**Walking and rolling rover with an arm, for space-mining trials**

**Who needs it and why**
- University and agency laboratories that study mining on small bodies, where weight alone won't hold a machine down.
- They want to start trials this season and repair the rover themselves between runs.

**What it must do**
- Roll on flat ground at 0.25 m/s, and up a slope of 10°.
- Step onto a ledge of 50 mm.
- Hold on to rough rock without relying on its weight, with bumps of 10 mm under one foot.
- Take a sample of up to 50 g and 70 mm a side from an upright rock face, 150 mm ahead of the body. Each sample has a flat, closed face of at least 20 mm.
- Put samples into an open store on its back, which carries 0.5 kg.

**Limits**
- Mass: 7.5 kg at most, so that one person lifts it.
- Stands and drives within 900 × 900 mm.
- At least 100 mm of clearance under the body.
- Dry indoor test bed, 15 to 30 °C, with loose stones.

**Fits the laboratory's supplies**
- 24 V DC from a bench unit with a 32 A breaker.
- Compressed air at 0.8 bar by an 8 mm hose, and vacuum of 0.8 bar by 4 mm lines.

**Safety and service**
- A latching stop that is reached from above cuts all drives. The arm then keeps its pose.
- A failed joint drive or circuit board is changed with hand tools at the test bed.

**Making it**
- Five a year.
- The maker is a small prototype workshop. It has no moulds or press dies, and two people do all the assembly.

**Design reasoning**

## What the brief asks of legs and arm

I plan on 5.8 kg. The links as drawn add up to more: body 2.35, six legs of 0.67 and arm 0.30 make about 6.7 kg. I size for that, 65 N.

The load cases are:

- rolling on wheels alone, up 10°: 65 N × sin 10° = 11 N of pull
- stepping, with half the legs in the air
- gripping rock, where the feet pull and weight doesn't help
- the arm held out level with 50 g at its tip.

## Rolling, stepping and gripping with one set of legs

| Choice | Option | Outcome |
|---|---|---|
| Feet | wheel and claw on all six legs | three more of each add 0.9 kg in bought parts alone: 7.6 kg, too heavy |
| | **three wheel legs and three claw legs, alternating** | each set of three stands alone |
| Steering | a steering servo in each wheel leg | three more servos for a motion that the hips have |
| | **hip swing** | two legs swing 60° and set all wheels parallel; the third steers |
| Arm drive | nine servos with tendons | 9 × 65 g = 585 g |
| | **nine air bellows and a valve island** | 9 × 8 g + 190 g = 262 g, on air that the laboratory has |

The hip servos stand on a radius of 160 mm, between two plates 40 mm apart. The wheels are 100 mm in diameter. The lowest hard point under the body is 113 mm up, and the lead loops hang to about 110 mm.

Only two sides of the body have panels. A panel limits the legs beside it to 45° of swing, so the sides that the wheel legs sweep stay open. The bottom plate is closed, against stones.

## Eighteen leg joints from one servo size

Every joint is a bought 40 × 20 mm servo with a horn on one side and a flanged 3 × 10 × 4 mm ball bearing opposite, so no output shaft carries a leg alone. Lifts, and the knees of wheel legs, get a stronger version in the same case.

In driving, one wheel stands alone at one end and carries 0.42 of the weight, 28 N. I tuck its shank in by 6°. That cuts its lever about the lift axis from 73 to 59 mm, and the torque from 2.0 to 1.6 N m.

| Axis | Needs | Has, steady |
|---|---|---|
| Wheel | 11.3 N / 3 × 50 mm = 0.19 N m | 0.5 N m |
| Lift | 1.6 N m, plus 3.8 N × 145 mm on the slope = 2.2 N m | 2.3 N m, 6.9 at stall |
| Wheel knee | steady pull, 10 N × 191 mm, plus 28 N × 15 mm from the tuck = 2.3 N m | 2.3 N m, 6.9 at stall |
| Hip swing | side slope, 0.42 × 11 N × 129 mm = 0.6 N m; dragging a standing wheel sideways at a friction of 0.7, 2.5 N m | 1.45 N m, 4.4 at stall |
| Claw winch | 3 × 33 N × 8.4 mm = 0.83 N m | 1.45 N m |
| Arm unit | about 0.84 N m, estimated | 1.0 N m |

At a wheel's steady pull of 10 N the lift sees 1.6 + 1.5 = 3.1 N m, and at the motor driver's limit, 18 N, 1.6 + 2.6 = 4.2 N m. Both are over its steady rating and under stall, so they are for short pulls only.

A hip turns the wheel's load into a couple: 28 N × 129 mm over the 51 mm between its two plates is 71 N on output and bearing. The lift's stall torque goes through one 2 mm aluminium cheek. Its neck is 23.6 mm high between the notches, less two screw holes of 3.2 mm, which gives about 70 MPa.

## Feet that find their own hold

A flat spiked foot touches rock at a few points. Here three carriages hang round a central sole. Each slides 12 mm and swings 8° inward, and carries six steel toes on their own flexures. The spines hang 13.5 mm below the sole. Under weight they give way, and the sole carries.

One servo winds three cords. A spring at each cord's end lets one carriage catch early while the others go on. A cord pull of 33 N, 57 mm below the pivot, becomes 20 N at the spines, 94.5 mm below it.

## An arm that bends without joints

Each of three units holds three bellows on a radius of 18 mm. One pulls as hard as the other two push:

531 mm² × 0.07 N/mm² × 1.5 × 18 mm = 1.0 N m

Bellows alone would bow and twist. A folded PET tube in two layers of opposite hand surrounds them, and a ring in each band keeps them upright. A unit bends 61° either way.

With the first unit bent 59° and the second 28°, the cup points level and stands 355 mm ahead of the body's centre, so about 200 mm ahead of its edge. The tool is a 15 mm suction cup rated at 6 N, against 0.5 N of sample. Vacuum is on hand, and fingers would add a drive at the worst place.

## Materials and processes for five a year

| Pieces | Material | Process, and what it asks |
|---|---|---|
| Body plates, hip plates and cheeks, claw discs, wheel brackets | aluminium 5052-H32 | laser; flat parts, one bend in the bracket |
| Shank sides | acetal | laser, reamed bearing seats |
| Hip blocks, thighs, shank cores, cradles, hubs, claw frames, carriages, arm caps and bands | PETG | filament printing; the thigh's bending runs along the layers |
| Toes | stainless spring steel 301 | laser from strip |
| Decks, box | acrylic | laser; washers where M3 screws and nuts bear on it |
| Facets of the arm's tubes | PET film | laser, bonded to bought film sleeves |
| Spools; bellows' end bungs | aluminium 6061-T6; acetal | turning |
| Claw springs | stainless steel 304; spring steel | coiling |
| Boards | FR4 | etched and populated |

The main bought parts are servos, gear motors, tyres, bearings, bellows, film sleeves, valves and the stop button. No air runs in a print, since prints leak.

## Power, leads and air lines

Three driver boards each serve one wheel leg and one claw leg. With every motor stalled they draw about 30 A at 24 V. The stop button opens a relay ahead of servos, wheel motors and valves.

The leads of knees and wheels run under the thigh and, with the lift's, through the round hole in each hip block, with a loop at each joint. The three winch leads run outside their legs. Air lines rise between the bellows and slide in the caps, so their slack lies below the deck.

## Assembly and service

1. Screw swing servos in their cradles, spacers and boards to the bottom plate. Add the panels and the top plate.
2. Build hips, thighs and shanks. Horns and bearings go in from outside.
3. Build wheel and claw units aside, and screw them under the shanks before these join the thighs.
4. Plug in the leads through the top plate's opening. Test each bellows under water, and screw the first three into the arm's base. Fit the decks with this base, the valves and the box.
5. Build the arm unit by unit. Its tubes snap onto the caps.

Once its leg is off, a swing servo slides out with its cradle, its collar passing a slot in the top plate. Four screws from below free a board.

## Check against the brief

| Target | Verdict |
|---|---|
| 0.25 m/s | met: 60 rpm on 100 mm gives 0.31 m/s |
| 10° slope | to be tested: the lift has almost no steady margin, and none with a full store. So the controller lets the rover climb only with its lone wheel last: the pull then eases that lift, and each leading one needs about 21 N × 73 mm + 0.6 N m = 2.1 N m, store included |
| 50 mm ledge | met in reach: with the standing legs' thighs level, at least 64 mm under a raised foot; each standing lift then needs 22 N × 86 mm = 1.9 N m if they share evenly; gait to be tested |
| Bumps of 10 mm | met in travel, 12 mm; free sliding to be tested |
| Hold on rock | to be tested; a carriage may cock on its short slide block |
| 50 g sample, 150 mm ahead | reach met, 200 mm; lift to be tested, the torque margin is thin |
| Sample into the store | to be tested: the cup comes over a box 104 mm wide inside |
| 0.5 kg in the store | met: its centre lies 17 mm behind the rearmost of three screwed columns, which then takes about 5 N × 44 / 27 = 8 N |
| 7.5 kg | met as drawn: 6.7 kg by sum; the boards' components, the eyes and the righting springs aren't in it, and have to be weighed against the 0.8 kg left |
| 900 mm square | met: about 750 mm |
| 100 mm clearance | met: about 110 mm |
| 24 V, 32 A; 0.8 bar | air met: all that it feeds bears 1 bar. Current not shown: 3 × 29 A × 7.4 V / (24 V × 0.96) = 28 A with every motor stalled, about 30 A after the tether's loss, but the 96% is assumed. The converters are to be tested at full load, and the controller has to cap the sum if it passes 32 A |
| Stop cuts all drives | met: the latching button on top of the upper deck opens the relay; servos have no brake, so the legs may settle and the claws let go. A catch for the rover on steep rock is missed: the top plate needs eyes beside the decks for a barely slack overhead line; their strength and the line's way past the arm have to be worked out for the steepest rock of the trials. Two wooden blocks, 115 mm high, have to be added; they stand under the bottom plate, which is 122 mm up, whenever hands are under the body |
| Arm keeps its pose | missed near upright, where it leans over; bent forward, it holds only while valves and bellows keep their air in, and for how long is to be tested. Each unit needs a spring that rights it; its stiffness has to be worked out, and it may cost some bend |
| Hand-tool repair | met: screws hold every servo, motor and board; spare bellows have to be stocked crimped on their bungs |
| Dry test bed with loose stones | to be tested: the joints have no boots, and at 30 °C the lift servos' heat stays partly in their PETG thighs |
| Five a year, no moulds or dies | met for the made pieces, by the processes above; open for the bellows, which need a mould if no catalogue has them. The hours for two assemblers have to be worked out |

Three more weak spots are mine. The arm's snap tongues are printed across their layers. No catalogue article is yet found for the bellows and valve island; both must be found before release, and until then I can't promise trials this season. A leg with its knee folded can meet its own hip, so the controller opens the knee first.

For the buyer: the model that follows doesn't yet have the eyes for the catch line, the wooden blocks or the springs that right the arm. Release waits for the catch line, for an arm that stays put after a stop, and for a source of the bellows and the valve island.

design.py (build123d, millimetres) builds the pieces and their assembly, and ends with product, the parts list, where each made piece names the folder of its shop programs. Its other words: bodies: what moves as one, the first standing still; joins: how the copies of a body hold; joints: a tree, each at 0 in the pose drawn; flexible: thin and springy; stops: copies that meet at the end of a range; couples: gears, screws, belts and cables; springs: their two ends; cables: drawn only; order: each copy with the way it comes from, and how far; show: about six seconds of the product at work; prop: only held or worked on; bends: pressed aside as the other moves; carries: the load of its use; yearly: how many are made in a year; spec: the ratings, loads, sizes and flows of such a product; drives: what moves each axis; tools: tool points with their payload. Part 1 of 4:

FILE: design.py
"""Six-legged mining rover: three wheel legs, three claw legs and an air-driven origami arm with a suction cup."""
import functools
import math
from collections import defaultdict

from build123d import *


def polar(radius, angle):
    return radius * math.cos(math.radians(angle)), radius * math.sin(math.radians(angle))


def turned(point, angle):
    return tuple(Vector(point).rotate(Axis.Z, angle))[:2]


# ---------------------------------------------------------------- sizes
# Holes
M3, M3_CORE, M3_CLOSE, M3_FREE, M4, M4_FREE = 3, 2.5, 3.2, 3.4, 4, 4.5
PILOT = {2.2: 1.9, 2.9: 2.5, 3.5: 3}  # thread-forming screws in printed plastic
CLINCH_HOLE, CLINCH_H = 4.2, 1.5  # self-clinching nuts M3
LEAD_IN, WASHER_T, SHIM_T, STANDOFF_DEPTH = 0.4, 0.8, 0.5, 8

# Standard servo, 40 x 20, with a 25-tooth output; z = 0 is the underside of its ears
SERVO_L, SERVO_W, SERVO_UP, SERVO_DOWN, SERVO_AX = 40.4, 20, 10, 26.7, 10.1
SERVO_MID = SERVO_AX - SERVO_L / 2
EARS_L, EAR_T, EAR_PITCH, EAR_ACROSS, EAR_HOLE = 54.5, 2.5, 49.5, 10, 4.4
EAR_HOLES = [(SERVO_MID + x * EAR_PITCH / 2, y * EAR_ACROSS / 2) for x in (-1, 1) for y in (-1, 1)]
CASE_SCREWS = [(SERVO_MID + x * 18, y * 8) for x in (-1, 1) for y in (-1, 1)]
SHELL_TOP, SHELL_H, SHELL_WALL = -2.5, 17, 1.5
COLLAR_D, COLLAR_H, GEAR_CAP_D, GEAR_CAP_X = 13, 1.6, 10, -8
SPLINE_D, SPLINE_ROOT, SPLINE_TEETH, SPLINE_TOP = 5.9, 5.3, 25, 15.4
LEAD_Z, SERVO_PLAY = 4 - SERVO_DOWN, 0.25
HORN_FOOT, HORN_SEAT, HORN_T, HORN_REACH = 12.1, 16.5, 2.5, 20
HORN_TOP = HORN_SEAT + HORN_T
IDLER_D, IDLER_W, IDLER_FLANGE, IDLER_FLANGE_T, IDLER_INNER = 10, 4, 11.5, 1, 5.2  # ball bearing F623
METAL_SEAT, PLASTIC_SEAT, SEAT_MOUTH = IDLER_D - 0.01, IDLER_D - 0.03, IDLER_D + 0.6  # a light press; flange and screw keep each bearing captive
INSERT_D = 4  # heat-set inserts M3

# Body; z = 0 is the top of the top plate
BODY_APOTHEM, PLATE, BODY_GAP, OPENING, CORNER_R = 155, 2, 40, 78, 20
FLOOR, BELLY = -PLATE - BODY_GAP, 1.5  # the bottom plate is closed under the boards
EDGE_BREAK = 0.3  # rims, hatch and open holes of both plates are chamfered on both faces, and drawn square
HIP_R = 160
SPACER_AT = [(-22, -18), (-22, 18)]  # from each hip axis
GRID = [(85, 0), (105, -29), (105, 0), (105, 29), (136, 0)]  # spare holes of each side: outward, along
PANEL_L, PANEL_T, PANEL_SCREW_R, PANEL_SCREW_Y, PANEL_RIB, PANEL_HOLE = 130, 2.4, 137, 29, 8, 3.8
PANEL_SLOT, PANEL_SLOT_Z = (40, 11), -5
SLOTTED_SIDES, DRIVER_SIDES = (300, 180), (60, 180, 300)  # the rear panel and the boards
CLAMP_X, CLAMP, CLAMP_BAR, CLAMP_BOLT_Y, SUPPLY_D, SUPPLY_PITCH, SUPPLY_GRIP = -144, (8, 28), 4, 10, 2.8, 3.6, 0.2  # strain relief of the four supply leads
CLAMP_POST = BODY_GAP / 2 + PANEL_SLOT_Z
CRADLE_FLOOR, CRADLE_L, CRADLE_W, CRADLE_SCREWS = 3, 57, 22, [(-34.5, 0), (14.3, 6.5)]
LEAD_SLOT, GROMMET_GROOVE = 2.6, (3, 5)
SWING_SERVO_Z = -PLATE - SERVO_UP

# Leg: x outward, y along the lift axis
COXA, LIFT_Z, THIGH_L = 70, -20, 86
LEG_HALF = 27
BLOCK_X, BLOCK_T, BLOCK_HOLE = 28, 12, 22
BLOCK_SCREW_X, HIP_SCREW_Y, CHEEK_SCREW_Z = BLOCK_X + BLOCK_T / 2, 8, 9
BLOCK_LUG, HIP_PLATE_LIP = 5, 3  # lugs on the hip block locate the plates and cheeks, and take their torque
LUG_PLAY, NECK_PLAY = 0.2, 0.4  # of a lug in its notch, and of a plate's neck between two lugs
BLOCK_LUG_X = BLOCK_X + BLOCK_T - BLOCK_LUG / 2
HIP_TOP, HIP_BOTTOM = SWING_SERVO_Z + HORN_SEAT - PLATE, FLOOR - BELLY - CLINCH_H - SHIM_T - 1
HIP_PLATE_W, HIP_PLATE_BACK, HIP_PLATE_CORNER = 40, 15, 6
CHEEK_H, CHEEK_NOSE, CHEEK_CORNER = 34, 19, 8
THIGH_HALF, THIGH_H, THIGH_END_R, LID_T, LID_RAIL, LID_SINK = 23.5, 32, 21.5, 2.8, 5, 2
THIGH_SERVO_Y = HORN_SEAT - LEG_HALF
LID_SCREWS = [(x, z) for x in (15, THIGH_L / 2, THIGH_L - 15) for z in (-13, 13)]
TOP_SLOT, TOP_SLOT_X = (12, 3), 4  # in the thigh's upper wall, over each servo's lead
VENT, VENTS = (3, 15), (-3, 3, 9, 22.5)  # under each servo's cooling shell
AIR_GAP, AIR_GAPS = 3.6, [(0.5, 22), (24.5, 11)]  # place and length of the recesses above and below it
FLOOR_POCKET, WALL_POCKET, MIDDLE_POCKET = (18, 24), (36, 7), 10  # floor and walls are thick only round inserts and screws
STRAP_Y, STRAP_SPAN, STRAP_DROP, STRAP_W, STRAP_T = 9.5, 9, 3.5, 2.5, 1  # cable tie under the thigh
SHANK_L, SHANK_UP, SHANK_DROP, SIDE_T = 50, 30, 70, 3
SHANK_FLOOR, SHANK_WALL, SHANK_WALL_TOP, SHANK_MOUTH, LUG_T, NUT_SINK = 3.5, 2.8, 12, -47, 3, 1.2
SHANK_SCREW_X, SHANK_SCREW_Z, SPARE_HOLE, FOOT_PITCH = 16, -61, 2.2, 30
FOOT_WINDOW = 30  # lightens the wheel bracket and the claw disc under the shank
FOOT_HOLES = [(x * FOOT_PITCH / 2, y * FOOT_PITCH / 2) for x in (-1, 1) for y in (-1, 1)]

# Wheel unit; z = 0 is the underside of the shank
WHEEL_D, WHEEL_W, WHEEL_Y, AXLE_Z, RIM_D, RIM_WALL = 100, 44, 2.5, -71, 68, 2
TREADS, TREAD_DEPTH, TYRE_HOLES, TYRE_SHOULDER = 26, 2, 32, 10
HUB_TIP, HUB_END, HUB_BOSS_D, WHEEL_HEX = 34, 2.5, 32, 12  # 12 mm wheel hexagon
BRACKET_T, BRACKET_R, BRACKET_Y, BRACKET_END_R, BRACKET_HOLE = 3, 3, -30, 29, 35
MOTOR_D, MOTOR_GEARS, MOTOR_CAN_D, MOTOR_CAN_L, MOTOR_OFF, MOTOR_RING = 37, 24, 33, 20, 7, 31  # 37 mm gear motor
MOTOR_Y, MOTOR_BOSS_D, MOTOR_BOSS_H, SHAFT_D, SHAFT_FLAT, SHAFT_L, ENCODER_L = 10, 12, 6, 6, 5.5, 15, 6
MOTOR_SCREWS = [(MOTOR_RING / 2 * math.cos(math.radians(a)), MOTOR_RING / 2 * math.sin(math.radians(a)) - MOTOR_OFF) for a in (30, 150, 270)]
CUP_WALL, CUP_END, CUP_SCREW_R = 1.6, 3, 23.5
CUP_SCREWS = [(CUP_SCREW_R * math.cos(math.radians(a)), CUP_SCREW_R * math.sin(math.radians(a))) for a in (10, 170, 270)]
ADAPTER_L, ADAPTER_BORE_L, GRUB_AT = 15, 9, 3.5

# Claw unit; z = 0 is the underside of the shank
DISC_D, POST_R, POST_L, FIRST_POST = 110, 46, 70, -20
FRAME_TOP, FRAME_T, FRAME_R, WINCH_PAD = -PLATE - POST_L, 4, 27, 4
FRAME_BOTTOM, WINCH_Z = FRAME_TOP - FRAME_T, FRAME_TOP + WINCH_PAD + EAR_T
TOWER_IN, TOWER_OUT, TOWER_TOP, TOWER_GAP, TOWER_T, TOWER_WALL = 30, 58, -21, 16.8, 3.5, 3
PIVOT, TIE, STOP_PIN, TOWER_SLOT = (52, -30), (36, -30), (52, -66), (41, -44, 7, 20)
CLAW_SWING, CLAW_TRAVEL, WINCH_TURN, CORD_WRAP = 8, 12, 54, 7 * 360 / SPLINE_TEETH
CARRIAGE_W, CARRIAGE_IN, CARRIAGE_OUT, CARRIAGE_END = 16, 43, 68, -118.5
SLIDE_BLOCK, SLIDE_PLAY, PIVOT_HOLE = 6.5, 0.2, 3.3
RETURN_X, RETURN_TOP, RETURN_L, RETURN_D, RETURN_WIRE, LEDGE_T, SPRING_PLAY = 37, -35, 28, 9, 0.6, 4, 0.3
RETURN_FOOT, RETURN_PEG = RETURN_TOP - RETURN_L, RETURN_D / 2 - RETURN_WIRE - SPRING_PLAY
SERIES_SEAT, SERIES_L, SERIES_D, SERIES_WIRE = 45, 18, 11, 1
CORD_D, CORD_FLANGE, CORD_STOP_D, CORD_STOP_L, CORD_SCREW_AT = 0.8, 1.5, 6, 10, 7.5
TOE_PIN_D, PIN_SLIP, PIN_SEAT, COMB_BACK = 2, 2.1, 1.98, 2.5  # plain pins slip through the comb, and are pressed into its far cheek only; a wall ties the fins
SPOOL_D, SPOOL_DRUM, SPOOL_H, SPOOL_GROOVE, SPOOL_EDGE, SPOOL_CORD_R, SPOOL_CORD_HOLE = 22, 16, 7, 3, 0.3, 9.3, 1.2
SPOOL_WEB, SPOOL_BORE = 3.5, 8  # the spline runs right through the web, into the counterbore for screw and washer
CORD_Z = WINCH_Z - HORN_FOOT - SPOOL_H / 2
SERIES_Z = CORD_Z - CLAW_TRAVEL / 2
KEEPERS = [(SERIES_SEAT + SERIES_L + CORD_FLANGE + TOE_PIN_D / 2, SERIES_Z + way * ((CORD_STOP_D + TOE_PIN_D) / 2 + SPRING_PLAY)) for way in (-1, 1)]  # two pins preload the series spring
SOLE_D, SOLE_WALL, SOLE_Z, SOLE_SCREW_R, SOLE_SCREW_AT = 44, 1.6, -111, 18.5, (115, -115)
TOES, TOE_T, TOE_PITCH, TOE_SLOT, TOE_TOP, TOE_IN, TOE_OUT = 6, 0.5, 2.2, 0.9, -96, 46, 64.5
SLIP_DEPTH = (CARRIAGE_W + (TOES - 1) * TOE_PITCH - TOE_SLOT) / 2 + 0.1  # just through the last fin
TOE_BLOCK, TOE_BEAMS, TOE_BEAM, TOE_GAP, TOE_FOOT, TOE_GIVE, TOE_RISE = 6, 5, 0.8, 1.1, 6.5, 0.6, 1.5
TOE_PINS, TOE_STOPS = ([(50, z), (61, z)] for z in (-99, -114.5))
HOOK = (53, SOLE_Z - CLAW_TRAVEL - TOE_RISE)  # the spines reach a boulder of 115 radius, and give way to a flat one

# Decks, box and valves
DECK_T, LOWER_DECK_T, DECK_POST, DECK_SPACER = 3, 2, 60, 25
UPPER_DECK = DECK_POST + LOWER_DECK_T + DECK_SPACER
DECK_TOP = UPPER_DECK + DECK_T
DECK_X, DECK_HALF_L, DECK_HALF_W, DECK_SLANT = -12, 168, 127, 30
SHORT_POSTS = [(19, -88), (19, 88), (86, -28), (86, 28)]
TALL_POSTS = [(67, -60), (67, 60), (-19, -88), (-19, 88)]
BOX_POSTS = [(-86, -28), (-86, 28), (-113, 0)]
STOP_SIDE, STOP_R, STOP_POST_Y, STOP_EAR, STOP_ROOM = 60, 118, 20, (56, 54), 26  # the stop button faces up, on an ear of the decks behind the arm
STOP_POSTS = [turned((STOP_R, y), STOP_SIDE) for y in (-STOP_POST_Y, STOP_POST_Y)]
FRONT_W, FRONT_H = 56, 48
BOX_WINDOW, VALVE_WINDOW, LOWER_WINDOW = ((-145, 0), (44, 52)), ((-42, 26), (46, 34)), ((-13, 8), (122, 108))  # place and size, in the decks
LOWER_ARM_HOLE, UPPER_ARM_HOLE = 46, 70
BOX_X, BOX_W, BOX_H, BOX_T, LABEL_D, LABEL_T = -130, 108, 114, 2, 100, 0.25
VALVES_AT, VALVE_BASE, VALVE_BODY, VALVE_GAP = (-42, 22), (64, 52, 12), (24, 25), 1.5
VALVE_ROWS = [(-1, 4, 13), (1, 6, 10)]
VALVE_PORT_Z, VALVE_SCREWS, TUBE_SLOTS, TUBE_SLOT = 30, [(-29, -20), (29, -20)], [(-42, -34), (-42, 78)], (58, 10)
TUBE_D, VACUUM_D, HOSE_D, PORT_PLAY, COLLAR_T, VACUUM_Z = 2.5, 4, 8, 0.1, 3, 47
PLUGS, PLUG_L, PLUG_W, PLUG_H, POLE_PITCH, TETHER_D = [((-241, 6, 47), 15), ((-248, -10, 37), 40)], 18, 14, 8, 6, 7.5  # two keyed plugs, each with both poles: place and droop

# Origami arm: three units, each of two eight-sided Kresling tubes between three bands, and three airbags inside them
ARM_X, ARM_AF, BAND_H, BAND_RIM, FIRST_BAND_Z, CAP_H = 80, 102, 11, 1.4, 112, 11
BAND_INSIDE = ARM_AF / 2 - BAND_RIM
SHELF_T, SHELF_HOLE, SHELF_WEB, CAP_WALL, CAP_FLOOR, CAP_NOSE, NOSE_PLAY = 1.2, 69, 2.5, 1.2, 1.2, 3, 0.15
TONGUE_W, TONGUE_ROOT, TONGUE_T, TONGUE_GAP, TONGUE_ANGLES, CATCH, CATCH_ANGLE = 10, 1.8, 0.9, 0.5, (0, 90, 180, 270), 0.4, 60  # a band snaps over four tongues of its cap
FOLDED_PITCH, FOLDED_TWIST = 16, 6
FOLD_RIM, FOLD_SKEW, FOLD_BEARING, FOLD_RANGE = 46, 18, -5, 32  # a layer opens about its folded side and untwists, so that its valleys keep their length; the whole range bends it 30
BENT = (31, 15, 0)  # how far the layers of each unit stand open at the back
HANDS = (-1, 1)
LAYERS = [(3 * unit + k, hand) for unit in range(len(BENT)) for k, hand in enumerate(HANDS)]  # the band under each tube, and the tube's hand
FILM, FILM_INSET, FILM_TURN = 0.05, 0.15, 0.3  # the sleeve's film, and how far its inner face is set in and round at the hems
FILM_L = 74  # a sleeve as it is cut: it spans the open side of a layer at the end of its range, and both hems
FACET_T, FACET_L, FACET_H, FACET_R, FACET_AT = 0.25, 68, 12, 0.5, (38.5, 1.2)  # a facet's long side lies along a valley, its middle this far along and beside it
BASE_FLOOR, LUG_R, LUG_W, LUG_H, LUG_SCREW_R, LUG_RECESS = 2, 74, 18, 10, 65, 3
KEY, KEY_DEPTH, KEY_PITCH, CAP_SCREW_R, CAP_BOSS_D = 5, 4, 60, 42, 8
AIRBAG_D, AIRBAG_ROOT, AIRBAG_WALL, AIRBAG_FOLDS, AIRBAG_R, AIRBAG_ANGLES = 30, 23, 0.5, 17, 18, (60, 180, 300)
AIR_BAR, AIR_BAR_STEADY = 0.8, 0.7  # pressure and vacuum at the supply, and what the valves hold
AIRBAG_AREA = math.pi / 4 * ((AIRBAG_D + AIRBAG_ROOT) / 2 - AIRBAG_WALL) ** 2
ARM_COUPLE = AIRBAG_AREA / 10 * 1.5 * AIRBAG_R / 1000  # N m a bar: one airbag pulls as hard as the other two push, so that the unit keeps its length
BUNG_D, FEED_FLANGE, END_FLANGE, BUNG_H, BUNG_BOSS_D, BUNG_HOLE, BUNG_THREAD = 18, 6, 1.5, 11, 7, 8.8, 7.8  # the airbags' ends
SPIGOT_D, SPIGOT_H, BARB, BARB_L, CRIMP_D, CRIMP_T, CRIMP_W = 14, 3.5, 0.25, 1.5, 14.8, 0.3, 3  # a crimp ring squeezes each collar by a fifth
AIR_BORE, AIR_BORE_R, PORT_FACE, PORT_HOLE, PORT_THREAD = 1.6, 4.4, 8.4, 4.6, 3.8  # M3 port
NIPPLE_AF, NIPPLE_HEX, NIPPLE_TAIL, NIPPLE_THREAD = 4.5, 2.5, 4, 3
RIB_W, RIB_H, SEAT_T, SEAT_PLAY, SUNK_HEAD = 3, 6, 3.2, 0.2, 6.72
LINE_R, LINE_PITCH, LINE_WINDOW, LINE_HOLE = 26.5, 2.6, 15, 4  # a window passes a sensor's plug
AIR_LANES, SENSOR_LANE = [(120, -1), (120, 1), (240, 1)], (240, -1)  # the gap between two airbags that a line rises in, and its side of it
TILT_SENSOR, TILT_SENSOR_AT, TILT_SENSOR_PITCH = (20, 10, 3), (0, 38), 14
TOOL_L, TOOL_W, TOOL_LEG, TOOL_PLATE, TOOL_FOOT, HOLDER_M = 36, 41, 6, 4, 3, 8
HOLDER_COLLAR, HOLDER_THREAD, STEM_D, STEM_TRAVEL, STEM_SPRING, SUCKER_D, SUCKER_H = 3, 10, 4, 5, 15, 15, 14
SAMPLE, SAMPLE_OFF = (70, 60, 64), 6

# Boards: size, screw pitch and sockets
PCB, PCB_POST, PCB_STUD, PCB_POST_THREAD = 1.6, 6, 6, 4.5
PCB_Z = FLOOR + PCB_POST
DRIVER, DRIVER_HOLES, DRIVER_R, SOCKET_ROW = (96, 62), (88, 54), 93, -22  # the legs' sockets stand in the top plate's opening
DRIVER_SERVOS = {"claw": [(x, SOCKET_ROW) for x in (31.5, 22.5, 13.5, 4.5)], "wheel": [(x, SOCKET_ROW) for x in (-22.5, -13.5, -4.5)]}  # swing, lift, knee, winch
DRIVER_PORTS = {"motor": (-31.5, SOCKET_ROW), "power": (34, 18), "link": (43, -4)}
POWER, POWER_HOLES, POWER_X = (56, 76), (48, 68), -30
POWER_PORTS = {"supply": (-17, -20), "stop": (8, 33), "logic": (-8, 33), "out": [(20.5, y) for y in (23, 14, 5)]}
CONTROL, CONTROL_HOLES, CONTROL_X = (54, 76), (46, 68), 29
CONTROL_PORTS = {"logic": (-12, 33), "valves": (-22, 20), "links": [(23, y) for y in (-18, 0, 18)], "tilt": [(-22, y) for y in (-22, -9, 4)]}
VOLTS, SERVO_VOLTS, XT30_PITCH, XT60_PITCH = 24, 7.4, 5, 7.2
SERVO_AMPS, MOTOR_AMPS, VALVE_AMPS, LOGIC_AMPS, EFFICIENCY = {"claw": (3, 5, 3, 3), "wheel": (3, 5, 5)}, 2, 0.25, 0.1, 0.96  # at the peak
BRANCH_AMPS = (sum(map(sum, SERVO_AMPS.values())) + MOTOR_AMPS) * SERVO_VOLTS / VOLTS / EFFICIENCY

# Emergency stop button for a 16 mm panel hole
STOP_D = 16  # threaded body in the hole
STOP_COLLAR = 20  # collar diameter
STOP_COLLAR_H = 5  # collar height
STOP_HEAD = 30  # mushroom head diameter
STOP_HEAD_H = 14  # head height
STOP_RISE = 27  # head's top above the panel, without a key
STOP_TRAVEL = 4  # travel to the latch
STOP_KEY_D = 0  # lock barrel in the head, 0 for twist release
STOP_PANEL = 2  # panel thickness that it is drawn for
STOP_MAX_PANEL = 3.5  # thickest panel
STOP_NUT = 20  # fixing ring diameter
STOP_NUT_H = 4  # fixing ring height
STOP_DEEP = 28  # depth behind the panel's front, without solder tabs
STOP_BLOCK_W = 8.8  # width of one contact block
STOP_BLOCK_L = 17.8  # length of the contact blocks
STOP_BLOCKS = 2  # contact blocks side by side
STOP_SCREW = 0  # head of a terminal screw, turned from behind (0: solder tabs)
STOP_TERM_W = 2.8  # solder tab's width (0: screw terminals)
STOP_TERM_T = 0.5  # solder tab's thickness
STOP_TERM_L = 6  # solder tab's length

# The legs as they stand: name, hip's bearing, foot, swing, lift, outward splay of the shank
WHEEL_LIFT = 32
TUCK = 6  # the wheel that stands alone carries most, and is drawn in to ease its lift servo
BODY_Z = WHEEL_D / 2 - AXLE_Z + SHANK_DROP - THIGH_L * math.sin(math.radians(WHEEL_LIFT)) - LIFT_Z


def lift_to_floor(splay):
    """The lift at which a wheel on a splayed shank stands on the floor."""
    drop = (SHANK_DROP - AXLE_Z) * math.cos(math.radians(splay))
    return math.degrees(math.asin((WHEEL_D / 2 + drop - BODY_Z - LIFT_Z) / THIGH_L))


LEGS = [
    ("rear right", 210, "wheel", 28, lift_to_floor(0), 0),
    ("front right", 330, "wheel", -29, lift_to_floor(-4), -4),
    ("middle left", 90, "wheel", 0, lift_to_floor(-TUCK), -TUCK),
    ("middle right", 270, "claw", 6, 44, 9),
    ("front left", 30, "claw", 21, 38, 0),
    ("rear left", 150, "claw", -12, 36, 0),
]
SWING_RANGE, SWING_TO_PANEL, LIFT_RANGE, KNEE_FOLD, KNEE_OPEN = 60, 45, 60, 40, 80  # a swing of 60 sets the three wheels parallel

UP = (Align.CENTER, Align.CENTER, Align.MIN)
DOWN = (Align.CENTER, Align.CENTER, Align.MAX)
FLIP, TO_HORN, TO_IDLER = Rot(180, 0, 0), Rot(90, 0, 0), Rot(-90, 0, 0)  # z turned down, to -y and to +y


def corners(pitch):
    return [(x * pitch[0] / 2, y * pitch[1] / 2) for x in (-1, 1) for y in (-1, 1)]


def level(z):
    return Plane.XY.offset(z)


def side_view(y):
    """Sketch plane with x outward and z up; it extrudes toward -y."""
    return Plane.XZ.offset(-y)


BODY = Pos(0, 0, BODY_Z)
BOARDS = [("Power board", Pos(POWER_X, 0, PCB_Z), POWER_HOLES), ("Controller board", Pos(CONTROL_X, 0, PCB_Z), CONTROL_HOLES)]
DRIVER_AT = {side: Rot(0, 0, side - 90) * Pos(0, DRIVER_R, PCB_Z) for side in DRIVER_SIDES}
BOARDS += [("Driver board", at, DRIVER_HOLES) for at in DRIVER_AT.values()]
BOARD_POSTS = [tuple((at * Pos(*p)).position)[:2] for _, at, holes in BOARDS for p in corners(holes)]
HIP_BEARINGS = range(30, 360, 60)
BODY_SPACERS = [turned((HIP_R + x, y), a) for a in HIP_BEARINGS for x, y in SPACER_AT]
CLAMP_BOLTS = [(CLAMP_X, -CLAMP_BOLT_Y), (CLAMP_X, CLAMP_BOLT_Y)]
LUG_SCREWS = [polar(LUG_SCREW_R, a) for a in range(0, 360, 45)]
DECK_POSTS = SHORT_POSTS + TALL_POSTS + STOP_POSTS + BOX_POSTS
SPARE_GRID = [p for p in (turned(g, a) for a in range(0, 360, 60) for g in GRID) if min(math.dist(p, q) for q in DECK_POSTS) > 10]
OPEN_HOLES = SPARE_GRID + [turned((PANEL_SCREW_R, y), a) for a in range(0, 360, 60) if a not in SLOTTED_SIDES for y in (-PANEL_SCREW_Y, PANEL_SCREW_Y)]
STOP_AT = BODY * Rot(0, 0, STOP_SIDE) * Pos(STOP_R, 0, DECK_TOP)
PLUG_AT = [BODY * Pos(*at) * Rot(0, droop, 0) for at, droop in PLUGS]


def fold_axis(hand, back=False):
    """A layer bends forward, or back, about the y axis of this frame."""
    return Rot(0, 0, FOLD_BEARING + 180 * back) * Pos(FOLD_RIM, 0, FOLDED_PITCH / 2) * Rot(-hand * FOLD_SKEW, 0, 0)


def band_places():
    """The nine bands from the base out: three units of two layers, with two caps back to back between units."""
    at, spine = Pos(ARM_X, 0, FIRST_BAND_Z), []
    for angle in BENT:
        spine.append(at)
        for axis in map(fold_axis, HANDS):
            spine.append(spine[-1] * axis * Rot(0, angle, 0) * axis.inverse() * Pos(0, 0, FOLDED_PITCH))
        at = spine[-1] * Pos(0, 0, BAND_H + 2 * CAP_H)
    return spine, [at * Rot(0, 0, HANDS[0] * FOLDED_TWIST if k % 3 == 1 else 0) for k, at in enumerate(spine)]


def line_seat(lane, row):
    return turned((LINE_R + row * LINE_PITCH, lane[1] * LINE_PITCH / 2), lane[0])


SPINE, BAND_AT = band_places()
AIRBAG_SEATS, CAP_SCREWS = ([polar(radius, a) for a in AIRBAG_ANGLES] for radius in (AIRBAG_R, CAP_SCREW_R))
FEED_SEATS = [Plane(seat, Vector(line_seat(lane, 0)) - Vector(seat), (0, 0, 1)).location for seat, lane in zip(AIRBAG_SEATS, AIR_LANES)]  # each port faces its line
FEED_PORT = Pos(PORT_FACE, 0, FEED_FLANGE / 2) * Rot(0, 90, 0)
SENSOR_HOLES = [(way * TILT_SENSOR_PITCH / 2, 0) for way in (-1, 1)]


# ---------------------------------------------------------------- standard parts
def make_pan_screw(d, length, tapping=False):
    """ISO 7045, or a thread-forming screw, with a cross recess."""
    head, high = {2.2: (4.2, 1.8), 2.9: (5.5, 2.4), 3: (5.6, 2.4), 3.5: (6.6, 2.9), 4: (8, 3.1)}[d]
    tip, point = (0.1 * d, 0.8 * d) if tapping else (0.38 * d, 0.12 * d)
    with BuildPart() as screw:
        with BuildSketch(Plane.XZ):
            Polygon((0, -length), (tip, -length), (d / 2, point - length), (d / 2, 0), (head / 2, 0), (head / 2, 0.45 * high), (0.43 * head, 0.8 * high), (0.29 * head, high), (0, high), align=None)
        revolve(axis=Axis.Z)
        with BuildSketch(level(high)):
            Rectangle(0.5 * head, 0.2 * d)
            Rectangle(0.2 * d, 0.5 * head)
        extrude(amount=-0.55 * high, mode=Mode.SUBTRACT)
    return screw.part


def make_cap_screw(length):
    """ISO 4762 M3."""
    with BuildPart() as screw:
        Cylinder(M3 / 2, length, align=DOWN)
        Cylinder(2.75, M3, align=UP)
        chamfer(screw.edges().group_by(Axis.Z)[0] + screw.edges().group_by(Axis.Z)[-1], 0.3)
        with BuildSketch(level(M3)):
            RegularPolygon(1.25, 6, major_radius=False)
        extrude(amount=-1.8, mode=Mode.SUBTRACT)
    return screw.part


def make_sunk_screw(length):
    """ISO 10642 M3."""
    with BuildPart() as screw:
        Cylinder(M3 / 2, length, align=DOWN)
        Cone(M3 / 2, SUNK_HEAD / 2, (SUNK_HEAD - M3) / 2, align=DOWN)
        with BuildSketch():
            RegularPolygon(1, 6, major_radius=False)
        extrude(amount=-1.2, mode=Mode.SUBTRACT)
    return screw.part


def make_thumb_screw(length):
    with BuildPart() as screw:
        Cylinder(M3 / 2, length, align=DOWN)
        Cylinder(3, 5, align=UP)
        with Locations((0, 0, 5)):
            Cylinder(6, 2.5, align=UP)
        chamfer(screw.edges().group_by(Axis.Z)[-1], LEAD_IN)
    return screw.part


def make_grub_screw():
    with BuildPart() as screw:
        Cylinder(M3 / 2, 3, align=DOWN)
        with BuildSketch():
            RegularPolygon(0.75, 6, major_radius=False)
        extrude(amount=-1.2, mode=Mode.SUBTRACT)
    return screw.part


def make_nut(d, flats, high, nylon=0):
    with BuildPart() as nut:
        with BuildSketch():
            RegularPolygon(flats / 2, 6, major_radius=False)
        extrude(amount=high)
        if nylon:
            Cylinder(0.47 * flats, high + nylon, align=UP)
        Hole(d / 2)
    return nut.part


def make_sleeve(outer, bore, high):
    """Washers and collars, and springs at their fitted length."""
    with BuildPart() as sleeve:
        Cylinder(outer / 2, high, align=UP)
        Hole(bore / 2)
    return sleeve.part


def make_insert(length):
    with BuildPart() as insert:
        Cylinder(INSERT_D / 2, length, align=DOWN)
        Hole(M3 / 2)
    return insert.part


def make_clinch_nut():
    with BuildPart() as nut:
        Cylinder(3.15, CLINCH_H, align=UP)
        Cylinder(CLINCH_HOLE / 2, 0.9, align=DOWN)
        Hole(M3 / 2)
    return nut.part


def make_standoff(d, flats, length, stud=0, depth=STANDOFF_DEPTH):
    with BuildPart() as standoff:
        Cylinder(0.59 * flats, length, align=UP)
        chamfer(standoff.edges().filter_by(GeomType.CIRCLE), 0.08 * flats)
        with BuildSketch():
            RegularPolygon(flats / 2, 6, major_radius=False, rotation=30)
        extrude(amount=length, mode=Mode.INTERSECT)
        with Locations((0, 0, length)):
            Cylinder(d / 2, depth, align=DOWN, mode=Mode.SUBTRACT)
        if stud:
            Cylinder(d / 2, stud, align=DOWN)
        else:
            Cylinder(d / 2, depth, align=UP, mode=Mode.SUBTRACT)
    return standoff.part


def make_pin(d, length):
    """ISO 2338."""
    with BuildPart() as pin:
        Cylinder(d / 2, length, align=UP)
        chamfer(pin.edges().filter_by(GeomType.CIRCLE), 0.1 * d)
    return pin.part


def make_cable_tie():
    """As it lies, through the thigh's lower wall and round the leads."""
    top, bottom = -SERVO_W / 2 - SERVO_PLAY, -THIGH_H / 2 - STRAP_DROP
    with BuildPart() as tie:
        with BuildSketch(Plane.YZ):
            with Locations((0, (top + bottom) / 2)):
                RectangleRounded(STRAP_SPAN + 2 * STRAP_T, top - bottom + 2 * STRAP_T, STRAP_T)
                Rectangle(STRAP_SPAN, top - bottom, mode=Mode.SUBTRACT)
        extrude(amount=STRAP_W / 2, both=True)
        with Locations((0, 0, top)):
            Box(4.7, 5, 3.6, align=UP)  # ratchet head
    return tie.part


def make_idler_outer():
    with BuildPart() as ring:
        Cylinder(IDLER_D / 2, IDLER_W, align=UP)
        with Locations((0, 0, IDLER_W)):
            Cylinder(IDLER_FLANGE / 2, IDLER_FLANGE_T, align=DOWN)
        Hole(IDLER_INNER / 2 + 0.03)
        with Locations((0, 0, 0), (0, 0, IDLER_W)):
            Cylinder(4.2, 0.6, mode=Mode.SUBTRACT)  # the shields lie below the faces
    return ring.part


# ---------------------------------------------------------------- servo
def spline_outline():
    return [polar((SPLINE_ROOT if k % 2 else SPLINE_D) / 2, k * 180 / SPLINE_TEETH) for k in range(2 * SPLINE_TEETH)]


def collar_opening():
    """The hole in a plate or lid that the servo's collar and gear cap stand in."""
    with BuildSketch(mode=Mode.PRIVATE) as opening:
        Circle(COLLAR_D / 2 + 0.2)
        with Locations((GEAR_CAP_X, 0)):
            Circle(GEAR_CAP_D / 2 + 0.2)
    return opening.sketch


def make_servo_case():
    with BuildPart() as case:
        with BuildSketch(level(-SERVO_DOWN)):
            with Locations((SERVO_MID, 0)):
                RectangleRounded(SERVO_L, SERVO_W, 1)
        extrude(amount=SERVO_DOWN + SERVO_UP)
        with BuildSketch(level(SHELL_TOP)):
            with Locations((SERVO_MID, 0)):
                Rectangle(SERVO_L + 1, SERVO_W + 1)
                Rectangle(SERVO_L - 2 * SHELL_WALL, SERVO_W - 2 * SHELL_WALL, mode=Mode.SUBTRACT)
        extrude(amount=-SHELL_H, mode=Mode.SUBTRACT)
        with BuildSketch():
            with Locations((SERVO_MID, 0)):
                RectangleRounded(EARS_L, SERVO_W - 2, 1.6)
            with Locations(*EAR_HOLES):
                Circle(EAR_HOLE / 2, mode=Mode.SUBTRACT)
        extrude(amount=EAR_T)
        with BuildSketch(level(SERVO_UP)):
            Circle(COLLAR_D / 2)
            with Locations((GEAR_CAP_X, 0)):
                Circle(GEAR_CAP_D / 2)
        extrude(amount=COLLAR_H)
        with Locations((0, 0, SERVO_UP + COLLAR_H)):
            Hole(SPLINE_D / 2 + 0.05, 4)
        with Locations((SERVO_AX, 0, LEAD_Z)):
            Box(2, 4.5, 2.4, mode=Mode.SUBTRACT)  # the lead comes out here
    return case.part


def make_servo_shell():
    """The aluminium middle of the case, which cools the motor."""
    with BuildPart() as shell:
        with BuildSketch(level(SHELL_TOP)):
            with Locations((SERVO_MID, 0)):
                RectangleRounded(SERVO_L, SERVO_W, 1)
                Rectangle(SERVO_L - 2 * SHELL_WALL, SERVO_W - 2 * SHELL_WALL, mode=Mode.SUBTRACT)
        extrude(amount=-SHELL_H)
    return shell.part


def make_servo_output():
    with BuildPart() as output:
        with Locations((0, 0, HORN_FOOT)):
            Cylinder(SPLINE_D / 2, 4.4, align=DOWN)
        with BuildSketch(level(HORN_FOOT)):
            Polygon(*spline_outline(), align=None)
        extrude(amount=SPLINE_TOP - HORN_FOOT)
        with Locations((0, 0, SPLINE_TOP)):
            Hole(M3 / 2, 6)
    return output.part


def make_servo_horn():
    with BuildPart() as horn:
        with BuildSketch(level(HORN_SEAT)):
            with BuildLine():
                CenterArc((0, 0), 6, 90, 180)
                Line((0, -6), (HORN_REACH, -4))
                CenterArc((HORN_REACH, 0), 4, -90, 180)
                Line((HORN_REACH, 4), (0, 6))
            make_face()
        extrude(amount=HORN_T)
        with Locations((0, 0, HORN_FOOT)):
            Cylinder(IDLER_D / 2 - 0.04, HORN_SEAT - HORN_FOOT, align=UP)
        with BuildSketch(level(HORN_FOOT)):
            Polygon(*spline_outline(), align=None)
        extrude(amount=SPLINE_TOP - HORN_FOOT, mode=Mode.SUBTRACT)
        with Locations((0, 0, HORN_TOP), (HORN_REACH, 0, HORN_TOP)):
            Hole(M3_CLOSE / 2)
    return horn.part


# ---------------------------------------------------------------- body
def plate_outline():
    """What both body plates share: the hexagon, its rounded corners and the holes for spacers and panel screws."""
    with BuildSketch(mode=Mode.PRIVATE) as outline:
        RegularPolygon(BODY_APOTHEM, 6, major_radius=False, rotation=30)
        with PolarLocations(HIP_R, 6, 30):
            Circle(CORNER_R)
        with Locations(*BODY_SPACERS):
            Circle(M3_FREE / 2, mode=Mode.SUBTRACT)
        with PolarLocations(PANEL_SCREW_R, 6):
            with Locations((0, -PANEL_SCREW_Y), (0, PANEL_SCREW_Y)):
                Circle(PANEL_HOLE / 2, mode=Mode.SUBTRACT)
    return outline.sketch


def make_top_plate():
    outline, opening = plate_outline(), collar_opening()
    with BuildPart() as plate:
        with BuildSketch():
            add(outline)
            with BuildSketch(mode=Mode.SUBTRACT) as hatch:
                RegularPolygon(OPENING, 6, major_radius=False, rotation=30)
                fillet(hatch.vertices(), 3)
            with PolarLocations(HIP_R, 6, 30):
                add(opening, mode=Mode.SUBTRACT)
                Rectangle(2 * CORNER_R, COLLAR_D + 0.4, align=(Align.MIN, Align.CENTER), mode=Mode.SUBTRACT)  # a servo slides out here with its cradle
            with Locations(*DECK_POSTS, *SPARE_GRID):
                Circle(M3_FREE / 2, mode=Mode.SUBTRACT)
        extrude(amount=PLATE)
    return plate.part


def make_bottom_plate():
    outline = plate_outline()
    with BuildPart() as plate:
        with BuildSketch():
            add(outline)
            with Locations(*[turned(g, 240) for g in GRID[1:]], *[turned((HIP_R + x, y), a) for a in HIP_BEARINGS for x, y in CRADLE_SCREWS], *BOARD_POSTS, *CLAMP_BOLTS):
                Circle(M3_FREE / 2, mode=Mode.SUBTRACT)
            with PolarLocations(HIP_R, 6, 30):
                Circle(CLINCH_HOLE / 2, mode=Mode.SUBTRACT)
        extrude(amount=BELLY)
    return plate.part


def make_panel():
    """Side panel, its outer face on x = 0; two ribs take the screws of both plates."""
    reach = BODY_APOTHEM - PANEL_SCREW_R
    with BuildPart() as panel:
        with Locations((-PANEL_T / 2, 0, 0)):
            Box(PANEL_T, PANEL_L, BODY_GAP)
        with BuildSketch(level(-BODY_GAP / 2)):
            with Locations((-reach, -PANEL_SCREW_Y), (-reach, PANEL_SCREW_Y)):
                Circle(PANEL_RIB / 2)
                Rectangle(reach, PANEL_RIB, align=(Align.MIN, Align.CENTER))
                Circle(PILOT[3.5] / 2, mode=Mode.SUBTRACT)
        extrude(amount=BODY_GAP)
        with BuildSketch(Plane.YZ):
            with Locations((0, PANEL_SLOT_Z)):
                Rectangle(*PANEL_SLOT)
        extrude(amount=-PANEL_T, mode=Mode.SUBTRACT)
    return panel.part


def make_cradle():
    """Carries a swing servo by its ears, on the bottom plate."""
    high = SWING_SERVO_Z - FLOOR
    with BuildPart() as cradle:
        with BuildSketch():
            with Locations((SERVO_MID, 0)):
                RectangleRounded(CRADLE_L, CRADLE_W, 2)
        extrude(amount=high)
        with Locations((SERVO_MID, 0, CRADLE_FLOOR)):
            Box(SERVO_L + 2 * SERVO_PLAY, CRADLE_W, high, align=UP, mode=Mode.SUBTRACT)
        chamfer([e for e in cradle.edges().filter_by(Axis.Y).group_by(Axis.Z)[-1] if abs(e.center().X - SERVO_MID) < SERVO_L / 2 + 1], LEAD_IN)
        with Locations(*[(x, y, high) for x, y in EAR_HOLES]):
            Hole(PILOT[3.5] / 2, 10)
        with Locations(*[(x, y, 0) for x, y in CRADLE_SCREWS]):
            Cylinder(PILOT[2.9] / 2, 9, align=UP, mode=Mode.SUBTRACT)
        Cylinder(2.2, CRADLE_FLOOR, align=UP, mode=Mode.SUBTRACT)  # room for the idler screw's tip
        with Locations((SERVO_AX + 5, 0, high + LEAD_Z)):
            Box(10, 6, 5, mode=Mode.SUBTRACT)  # the lead's way out
            Box(10, LEAD_SLOT, high, align=UP, mode=Mode.SUBTRACT)  # it comes down this slot on edge
        with Locations((SERVO_AX + SERVO_PLAY, 0, high + LEAD_Z)):
            Box(*GROMMET_GROOVE, high, align=UP, mode=Mode.SUBTRACT)
    return cradle.part


def make_lead_clamp(high):
    """Post or bar of the supply leads' clamp; z = 0 is the face with the grooves."""
    with BuildPart() as clamp:
        with BuildSketch():
            RectangleRounded(*CLAMP, 2)
            with Locations((0, -CLAMP_BOLT_Y), (0, CLAMP_BOLT_Y)):
                Circle(M3_FREE / 2, mode=Mode.SUBTRACT)
        extrude(amount=-high)
        with BuildSketch(Plane.YZ):
            with GridLocations(SUPPLY_PITCH, 0, 2 * len(PLUGS), 1):
                Circle((SUPPLY_D - SUPPLY_GRIP) / 2)
        extrude(amount=CLAMP[0], both=True, mode=Mode.SUBTRACT)
    return clamp.part


def make_stop_body():
    with BuildPart() as body:
        Cylinder(STOP_COLLAR / 2, STOP_COLLAR_H, align=(Align.CENTER, Align.CENTER, Align.MIN))
        fillet(body.edges().group_by(Axis.Z)[-1], 1.2)
        Cylinder(STOP_D / 2, STOP_MAX_PANEL + STOP_NUT_H + 2, rotation=(180, 0, 0), align=(Align.CENTER, Align.CENTER, Align.MIN))
        with Locations((0, 0, STOP_COLLAR_H)):
            Cylinder(0.41 * STOP_D + 0.15, 2 * STOP_TRAVEL + 2, mode=Mode.SUBTRACT)  # the head's stem slides here
    return body.part


def make_stop_head():
    with BuildPart() as head:
        with Locations((0, 0, STOP_RISE - STOP_HEAD_H / 2)):
            Cylinder(STOP_HEAD / 2, STOP_HEAD_H)
        fillet(head.edges().group_by(Axis.Z)[-1], 0.5 * STOP_HEAD_H)
        fillet(head.edges().group_by(Axis.Z)[0], 1.5)
        with Locations((0, 0, STOP_COLLAR_H - 0.8)):
            Cylinder(0.41 * STOP_D, STOP_RISE - STOP_COLLAR_H - 2, align=(Align.CENTER, Align.CENTER, Align.MIN))
        if STOP_KEY_D:
            with Locations((0, 0, STOP_RISE - 1)):
                Cylinder(STOP_KEY_D / 2, 5, align=(Align.CENTER, Align.CENTER, Align.MIN))
            with Locations((0, 0, STOP_RISE + 4)):
                Box(2, 0.55 * STOP_KEY_D, 6, mode=Mode.SUBTRACT)  # keyway
        else:
            with BuildSketch(Plane.XY.offset(STOP_RISE)):  # arrows that show the way to turn
                for a in (0, 120, 240):
                    SlotArc(CenterArc((0, 0), 0.19 * STOP_HEAD, a, 60), 0.035 * STOP_HEAD)
                    with Locations(Location((0.19 * STOP_HEAD * math.cos(math.radians(a)), 0.19 * STOP_HEAD * math.sin(math.radians(a)), 0), (0, 0, a + 30))):
                        RegularPolygon(0.07 * STOP_HEAD, 3)
            extrude(amount=-0.7, mode=Mode.SUBTRACT)
    return head.part


def make_stop_nut():
    with BuildPart() as nut:
        with Locations((0, 0, -STOP_PANEL - STOP_NUT_H / 2)):
            Cylinder(STOP_NUT / 2, STOP_NUT_H)
            with PolarLocations(STOP_NUT / 2, 12):
                Cylinder(0.05 * STOP_NUT, STOP_NUT_H, mode=Mode.SUBTRACT)
            Cylinder(STOP_D / 2, STOP_NUT_H, mode=Mode.SUBTRACT)
    return nut.part


def make_stop_contacts():
    top = -STOP_MAX_PANEL - STOP_NUT_H - 2
    with BuildPart() as contacts:
        with Locations((0, 0, top - 3)):
            Box(STOP_COLLAR, STOP_COLLAR, 6)  # coupling on the body's end
        fillet(contacts.edges().filter_by(Axis.Z), 2)
        with Locations((0, 0, (top - 6 - STOP_DEEP) / 2)):
            with GridLocations(STOP_BLOCK_W, 0, STOP_BLOCKS, 1):
                Box(STOP_BLOCK_W - 0.3, STOP_BLOCK_L, STOP_DEEP + top - 6)
        if STOP_SCREW:
            with GridLocations(STOP_BLOCK_W, STOP_BLOCK_L, STOP_BLOCKS, 2):
                with Locations((0, 0, 8 - STOP_DEEP)):
                    Box(4.5, 12, 4.5, mode=Mode.SUBTRACT)  # the wire goes in at the block's end
            with GridLocations(STOP_BLOCK_W, STOP_BLOCK_L - 10, STOP_BLOCKS, 2):
                with Locations((0, 0, -STOP_DEEP)):
                    Cylinder(STOP_SCREW / 2 + 0.5, 6, mode=Mode.SUBTRACT)
                with Locations((0, 0, 2.2 - STOP_DEEP)):
                    Cylinder(STOP_SCREW / 2, 2.4)  # terminal screw, sunk
                with Locations((0, 0, 1 - STOP_DEEP)):
                    Box(STOP_SCREW, 1, 1.6, mode=Mode.SUBTRACT)
        else:
            with Locations((0, 0, -STOP_DEEP - STOP_TERM_L / 2)):
                with GridLocations(STOP_BLOCK_W, STOP_BLOCK_L - 1.6 * STOP_TERM_W, STOP_BLOCKS, 2):
                    Box(STOP_TERM_W, STOP_TERM_T, STOP_TERM_L)
    return contacts.part


def make_supply_plug():
    """Plug and socket, mated. Two bevelled edges on the minus side key them, so that they go together one way only."""
    with BuildPart() as plug:
        Box(PLUG_L, PLUG_W, PLUG_H)
        chamfer(plug.edges().filter_by(Axis.X).group_by(Axis.Y)[0], 2.5)
        fillet(plug.edges().filter_by(Axis.X).group_by(Axis.Y)[-1], 0.8)
        with Locations((0, 0, PLUG_H / 2)):
            Box(9, 5, 2, align=UP)  # latch
    return plug.part


def make_board(size, holes):
    with BuildPart() as board:
        with BuildSketch():
            RectangleRounded(*size, 2)
            with GridLocations(*holes, 2, 2):
                Circle(1.6, mode=Mode.SUBTRACT)
        extrude(amount=PCB)
    return board.part


def make_power_board():
    return make_board(POWER, POWER_HOLES)


def make_controller_board():
    return make_board(CONTROL, CONTROL_HOLES)


def make_driver_board():
    return make_board(DRIVER, DRIVER_HOLES)

# ---------------------------------------------------------------- leg
def make_hip_block():
    half, top, bottom = LEG_HALF - PLATE, LIFT_Z + CHEEK_H / 2, LIFT_Z - CHEEK_H / 2
    edge = HIP_PLATE_W / 2
    with BuildPart() as block:
        with BuildSketch(Plane.YZ.offset(BLOCK_X)):
            Polygon((half, bottom), (half, top), (edge, HIP_TOP), (-edge, HIP_TOP), (-half, top), (-half, bottom), (-edge, HIP_BOTTOM), (edge, HIP_BOTTOM), align=None)
            with Locations((0, LIFT_Z)):
                Circle(BLOCK_HOLE / 2, mode=Mode.SUBTRACT)
        extrude(amount=BLOCK_T)
        with BuildSketch(Plane.YZ.offset(BLOCK_LUG_X)):
            with Locations((0, LIFT_Z)):
                with GridLocations(2 * half + PLATE, CHEEK_H - BLOCK_LUG, 2, 2):
                    Rectangle(PLATE, BLOCK_LUG)
            with Locations((0, (HIP_TOP + HIP_BOTTOM) / 2)):
                with GridLocations(HIP_PLATE_W - BLOCK_LUG, HIP_TOP - HIP_BOTTOM + PLATE, 2, 2):
                    Rectangle(BLOCK_LUG, PLATE)
        extrude(amount=BLOCK_LUG / 2, both=True)
        chamfer(block.edges().filter_by(GeomType.CIRCLE), 1)
        with BuildSketch(level(top), level(FLOOR + 1 - BLOCK_T)):  # the edges of the body plates pass here at full swing
            with Locations(*[Rot(0, 0, way * (SWING_RANGE - 30)) * Pos(BODY_APOTHEM - HIP_R * math.cos(math.pi / 6) + 0.6, 0) for way in (-1, 1)]):
                Rectangle(BLOCK_X, 4 * LEG_HALF, align=(Align.MAX, Align.CENTER))
        extrude(amount=BLOCK_T, mode=Mode.SUBTRACT)
        with Locations(*[Location((BLOCK_SCREW_X, y, z), (tilt, 0, 0)) for y in (-HIP_SCREW_Y, HIP_SCREW_Y) for z, tilt in ((HIP_TOP, 0), (HIP_BOTTOM, 180))]):
            Hole(PILOT[2.9] / 2, 9)
        with Locations(*[Location((BLOCK_SCREW_X, way * half, LIFT_Z + z), (-90 * way, 0, 0)) for way in (-1, 1) for z in (-CHEEK_SCREW_Z, CHEEK_SCREW_Z)]):
            Hole(PILOT[2.9] / 2, 9)
    return block.part


def make_hip_plate():
    """Above and below each hip; the reamed hole takes the horn's hub or the idler."""
    with BuildPart() as plate:
        with BuildSketch() as outline:
            with Locations((-HIP_PLATE_BACK, 0)):
                Rectangle(HIP_PLATE_BACK + BLOCK_X + BLOCK_T + HIP_PLATE_LIP, HIP_PLATE_W, align=(Align.MIN, Align.CENTER))
            chamfer(outline.vertices().group_by(Axis.X)[0], HIP_PLATE_CORNER)
            fillet(outline.vertices(), 2)
            with Locations((BLOCK_LUG_X, 0)):
                with GridLocations(0, HIP_PLATE_W - BLOCK_LUG, 1, 2):
                    Rectangle(BLOCK_LUG + LUG_PLAY, BLOCK_LUG + NECK_PLAY, mode=Mode.SUBTRACT)
        extrude(amount=PLATE)
        with Locations((0, 0, PLATE)):
            CounterSinkHole(METAL_SEAT / 2, SEAT_MOUTH / 2, counter_sink_angle=90)
        with Locations((HORN_REACH, 0, PLATE)):
            Hole(CLINCH_HOLE / 2)
        with Locations((BLOCK_SCREW_X, -HIP_SCREW_Y, PLATE), (BLOCK_SCREW_X, HIP_SCREW_Y, PLATE)):
            Hole(M3_CLOSE / 2)
    return plate.part


def make_hip_cheek():
    """On each side of a hip, about the lift axis."""
    with BuildPart() as cheek:
        with BuildSketch() as outline:
            with Locations((CHEEK_NOSE, 0)):
                Rectangle(CHEEK_NOSE + COXA - BLOCK_X, CHEEK_H, align=(Align.MAX, Align.CENTER))
            chamfer(outline.vertices().group_by(Axis.X)[-1], CHEEK_CORNER)
            fillet(outline.vertices().filter_by_position(Axis.X, 0, CHEEK_NOSE + 1), 6)
            fillet(outline.vertices().group_by(Axis.X)[0], 2)
            with Locations((BLOCK_LUG_X - COXA, 0)):
                with GridLocations(0, CHEEK_H - BLOCK_LUG, 1, 2):
                    Rectangle(BLOCK_LUG + LUG_PLAY, BLOCK_LUG + NECK_PLAY, mode=Mode.SUBTRACT)
        extrude(amount=PLATE)
        with Locations((0, 0, PLATE)):
            CounterSinkHole(METAL_SEAT / 2, SEAT_MOUTH / 2, counter_sink_angle=90)
        with Locations((-HORN_REACH, 0, PLATE)):
            Hole(CLINCH_HOLE / 2)
        with Locations(*[(BLOCK_SCREW_X - COXA, y, PLATE) for y in (-CHEEK_SCREW_Z, CHEEK_SCREW_Z)]):
            Hole(M3_CLOSE / 2)
    return cheek.part


def thigh_outline():
    with BuildSketch(mode=Mode.PRIVATE) as outline:
        with Locations((THIGH_L / 2, 0)):
            SlotCenterToCenter(THIGH_L, 2 * THIGH_END_R)
            Rectangle(2 * THIGH_L, THIGH_H, mode=Mode.INTERSECT)
    return outline.sketch


def both_servos(points):
    """Points of a servo, on the lift servo and on the knee servo, in the thigh's side view."""
    return [p for x, z in points for p in ((-x, z), (THIGH_L + x, z))]


def make_thigh():
    """A trough for the lift and knee servos, which lie end to end; its floor carries the idlers."""
    outline, room, floor = thigh_outline(), SERVO_W + 2 * SERVO_PLAY, THIGH_SERVO_Y + SERVO_DOWN + SERVO_PLAY
    near, far = SERVO_AX + SERVO_PLAY, SERVO_L - SERVO_AX + SERVO_PLAY
    with BuildPart() as thigh:
        with BuildSketch(side_view(THIGH_HALF)):
            add(outline)
        extrude(amount=2 * THIGH_HALF - LID_RAIL)
        with BuildSketch(side_view(THIGH_SERVO_Y)):  # room for the ears
            Rectangle(4 * THIGH_L, room)
        extrude(amount=THIGH_HALF, mode=Mode.SUBTRACT)
        chamfer([e for e in thigh.edges().filter_by(Axis.X).group_by(Axis.Y)[0] if abs(e.center().Z) < room / 2 + 0.1], LEAD_IN)
        with BuildSketch(side_view(floor)):  # room for the cases
            with Locations(*both_servos([(-far / 2 + near, 0)])):
                Rectangle(far + 2 * near, room)
            for x, long in AIR_GAPS:
                with Locations(*both_servos([(-x, 0)])):
                    Rectangle(long, SERVO_W + 2 * AIR_GAP)
        extrude(amount=2 * THIGH_HALF, mode=Mode.SUBTRACT)
        with BuildSketch(side_view(THIGH_HALF - LID_T)):
            with Locations(*both_servos([(near + 10, 0)])):  # both ends are open
                Rectangle(20, room)
            with Locations(*both_servos([(-FLOOR_POCKET[0], 0)])):  # lightening pockets behind and between the servos
                Rectangle(FLOOR_POCKET[1], room)
            with Locations((THIGH_L / 2, 0)):
                Rectangle(MIDDLE_POCKET, room)
            with Locations(*both_servos([(-WALL_POCKET[0], way * (SERVO_W + AIR_GAP) / 2) for way in (-1, 1)])):
                Rectangle(WALL_POCKET[1], AIR_GAP)
        extrude(amount=2 * THIGH_HALF, mode=Mode.SUBTRACT)
        with BuildSketch(side_view(THIGH_SERVO_Y)):
            with Locations(*both_servos(EAR_HOLES[:2])):
                Circle(PILOT[3.5] / 2)
        extrude(amount=-10, mode=Mode.SUBTRACT)
        with BuildSketch(side_view(THIGH_HALF)):
            with Locations(*LID_SCREWS):
                Circle(PILOT[2.2] / 2)
            with Locations(*both_servos(CASE_SCREWS)):  # a driver reaches the servos' case screws
                Circle(1.25)
        extrude(amount=2 * THIGH_HALF, mode=Mode.SUBTRACT)
        with BuildSketch(side_view(THIGH_HALF)):  # heat-set inserts M3
            with Locations((0, 0), (THIGH_L, 0)):
                Circle(INSERT_D / 2)
        extrude(amount=THIGH_HALF - floor, mode=Mode.SUBTRACT)
        with BuildSketch(level(room / 2)):
            with Locations(*both_servos([(TOP_SLOT_X, THIGH_SERVO_Y - LEAD_Z)])):
                Rectangle(*TOP_SLOT)
        extrude(amount=THIGH_H, mode=Mode.SUBTRACT)
        with BuildSketch(level(-room / 2)):  # vents, and slots for the cable tie
            with Locations(*both_servos([(-x, THIGH_SERVO_Y - SHELL_TOP + SHELL_H / 2) for x in VENTS])):
                Rectangle(*VENT)
            with Locations((THIGH_L / 2, STRAP_Y)):
                with GridLocations(0, STRAP_SPAN + STRAP_T + 0.6, 1, 2):
                    Rectangle(STRAP_W + 1, STRAP_T + 0.8)
        extrude(amount=-THIGH_H, mode=Mode.SUBTRACT)
        with BuildSketch(level(-room / 2)):  # the knee servo's lead turns back through this notch
            with Locations((THIGH_L + near + 1, THIGH_SERVO_Y - LEAD_Z)):
                Polygon((0, 2.5), (0, -2.5), (12, -14.5), (12, 2.5), align=None)
        extrude(amount=-THIGH_H, mode=Mode.SUBTRACT)
    return thigh.part


def make_thigh_lid():
    outline, opening = thigh_outline(), collar_opening()
    with BuildPart() as lid:
        with BuildSketch(side_view(-THIGH_HALF)):
            add(outline)
            Rectangle(THIGH_END_R + 1, THIGH_H, align=(Align.MAX, Align.CENTER), mode=Mode.SUBTRACT)
            Circle(THIGH_H / 2)  # the horn screw's nut swings round this end
            with Locations(Rot(0, 0, 180), Pos(THIGH_L, 0)):
                add(opening, mode=Mode.SUBTRACT)
        extrude(amount=-LID_RAIL)
        with BuildSketch(side_view(LID_T - THIGH_HALF)):
            Rectangle(4 * THIGH_L, SERVO_W + 2 * SERVO_PLAY)
        extrude(amount=-LID_RAIL, mode=Mode.SUBTRACT)
        with Locations(*[Location((x, -THIGH_HALF, z), (90, 0, 0)) for x, z in LID_SCREWS]):
            CounterBoreHole(1.2, 2.25, LID_SINK)
    return lid.part


def make_shank_core():
    """Front wall and floor of a shank, about the knee axis; the sides are screwed to its lugs."""
    half, front, floor = LEG_HALF - SIDE_T, SHANK_L / 2, SHANK_FLOOR - SHANK_DROP
    lug, bolts = SHANK_SCREW_Z + 5, [(-SHANK_SCREW_X, SHANK_SCREW_Z), (SHANK_SCREW_X, SHANK_SCREW_Z)]
    with BuildPart() as core:
        with BuildSketch(side_view(half)) as section:
            Polygon((-front, -SHANK_DROP), (front, -SHANK_DROP), (front, SHANK_WALL_TOP), (front - SHANK_WALL, SHANK_WALL_TOP), (front - SHANK_WALL, -40),
                    (8, lug), (-SHANK_SCREW_X - 5, lug), (-front, floor), align=None)
            fillet(section.vertices().group_by(Axis.Y)[0], 3)
        extrude(amount=2 * half)
        with Locations((-SHANK_WALL, 0, floor)):
            Box(SHANK_L, 2 * (half - LUG_T), SHANK_DROP + SHANK_UP, align=UP, mode=Mode.SUBTRACT)
        with BuildSketch(Plane.YZ.offset(front)):
            with Locations((0, (floor + SHANK_MOUTH) / 2)):
                Rectangle(2 * (half - LUG_T), SHANK_MOUTH - floor)
        extrude(amount=-SHANK_WALL, mode=Mode.SUBTRACT)
        with BuildSketch(side_view(half)):
            with Locations(*bolts):
                Circle(M3_FREE / 2)
        extrude(amount=2 * half, mode=Mode.SUBTRACT)
        with BuildSketch(Plane.XZ):  # shallow pockets keep the nuts from turning
            with Locations(*bolts):
                RegularPolygon(2.85, 6, major_radius=False)
        extrude(amount=half - LUG_T + NUT_SINK, both=True, mode=Mode.SUBTRACT)
        with Locations(*[(x, y, floor) for x, y in FOOT_HOLES]):
            Hole(M3_FREE / 2, SHANK_FLOOR)
    return core.part


def make_shank_side(horn=False):
    """Side of a shank with its carrying loop; the reamed hole takes the horn's hub or the idler."""
    with BuildPart() as side:
        with BuildSketch() as outline:
            with Locations((0, (SHANK_UP - SHANK_DROP) / 2)):
                Rectangle(SHANK_L, SHANK_UP + SHANK_DROP)
            fillet(outline.vertices().group_by(Axis.Y)[-1], 9)
            fillet(outline.vertices().group_by(Axis.Y)[0], 3)
            with Locations((0, 18)):  # loop
                RectangleRounded(34, 15, 3, mode=Mode.SUBTRACT)
            with Locations((-18, -12), (18, -12)):
                RectangleRounded(6, 24, 2, mode=Mode.SUBTRACT)
            with Locations((0, -37)):
                RectangleRounded(36, 14, 5, mode=Mode.SUBTRACT)
        extrude(amount=SIDE_T)
        with Locations((0, 0, SIDE_T)):
            CounterSinkHole(PLASTIC_SEAT / 2, SEAT_MOUTH / 2, counter_sink_angle=90)
        with Locations((-SHANK_SCREW_X, SHANK_SCREW_Z, SIDE_T), (SHANK_SCREW_X, SHANK_SCREW_Z, SIDE_T)):
            Hole(M3_FREE / 2)
        with Locations((0, SHANK_SCREW_Z, SIDE_T)):
            Hole(SPARE_HOLE / 2)
        if horn:
            with Locations((0, -HORN_REACH, SIDE_T)):
                Hole(INSERT_D / 2)
    return side.part
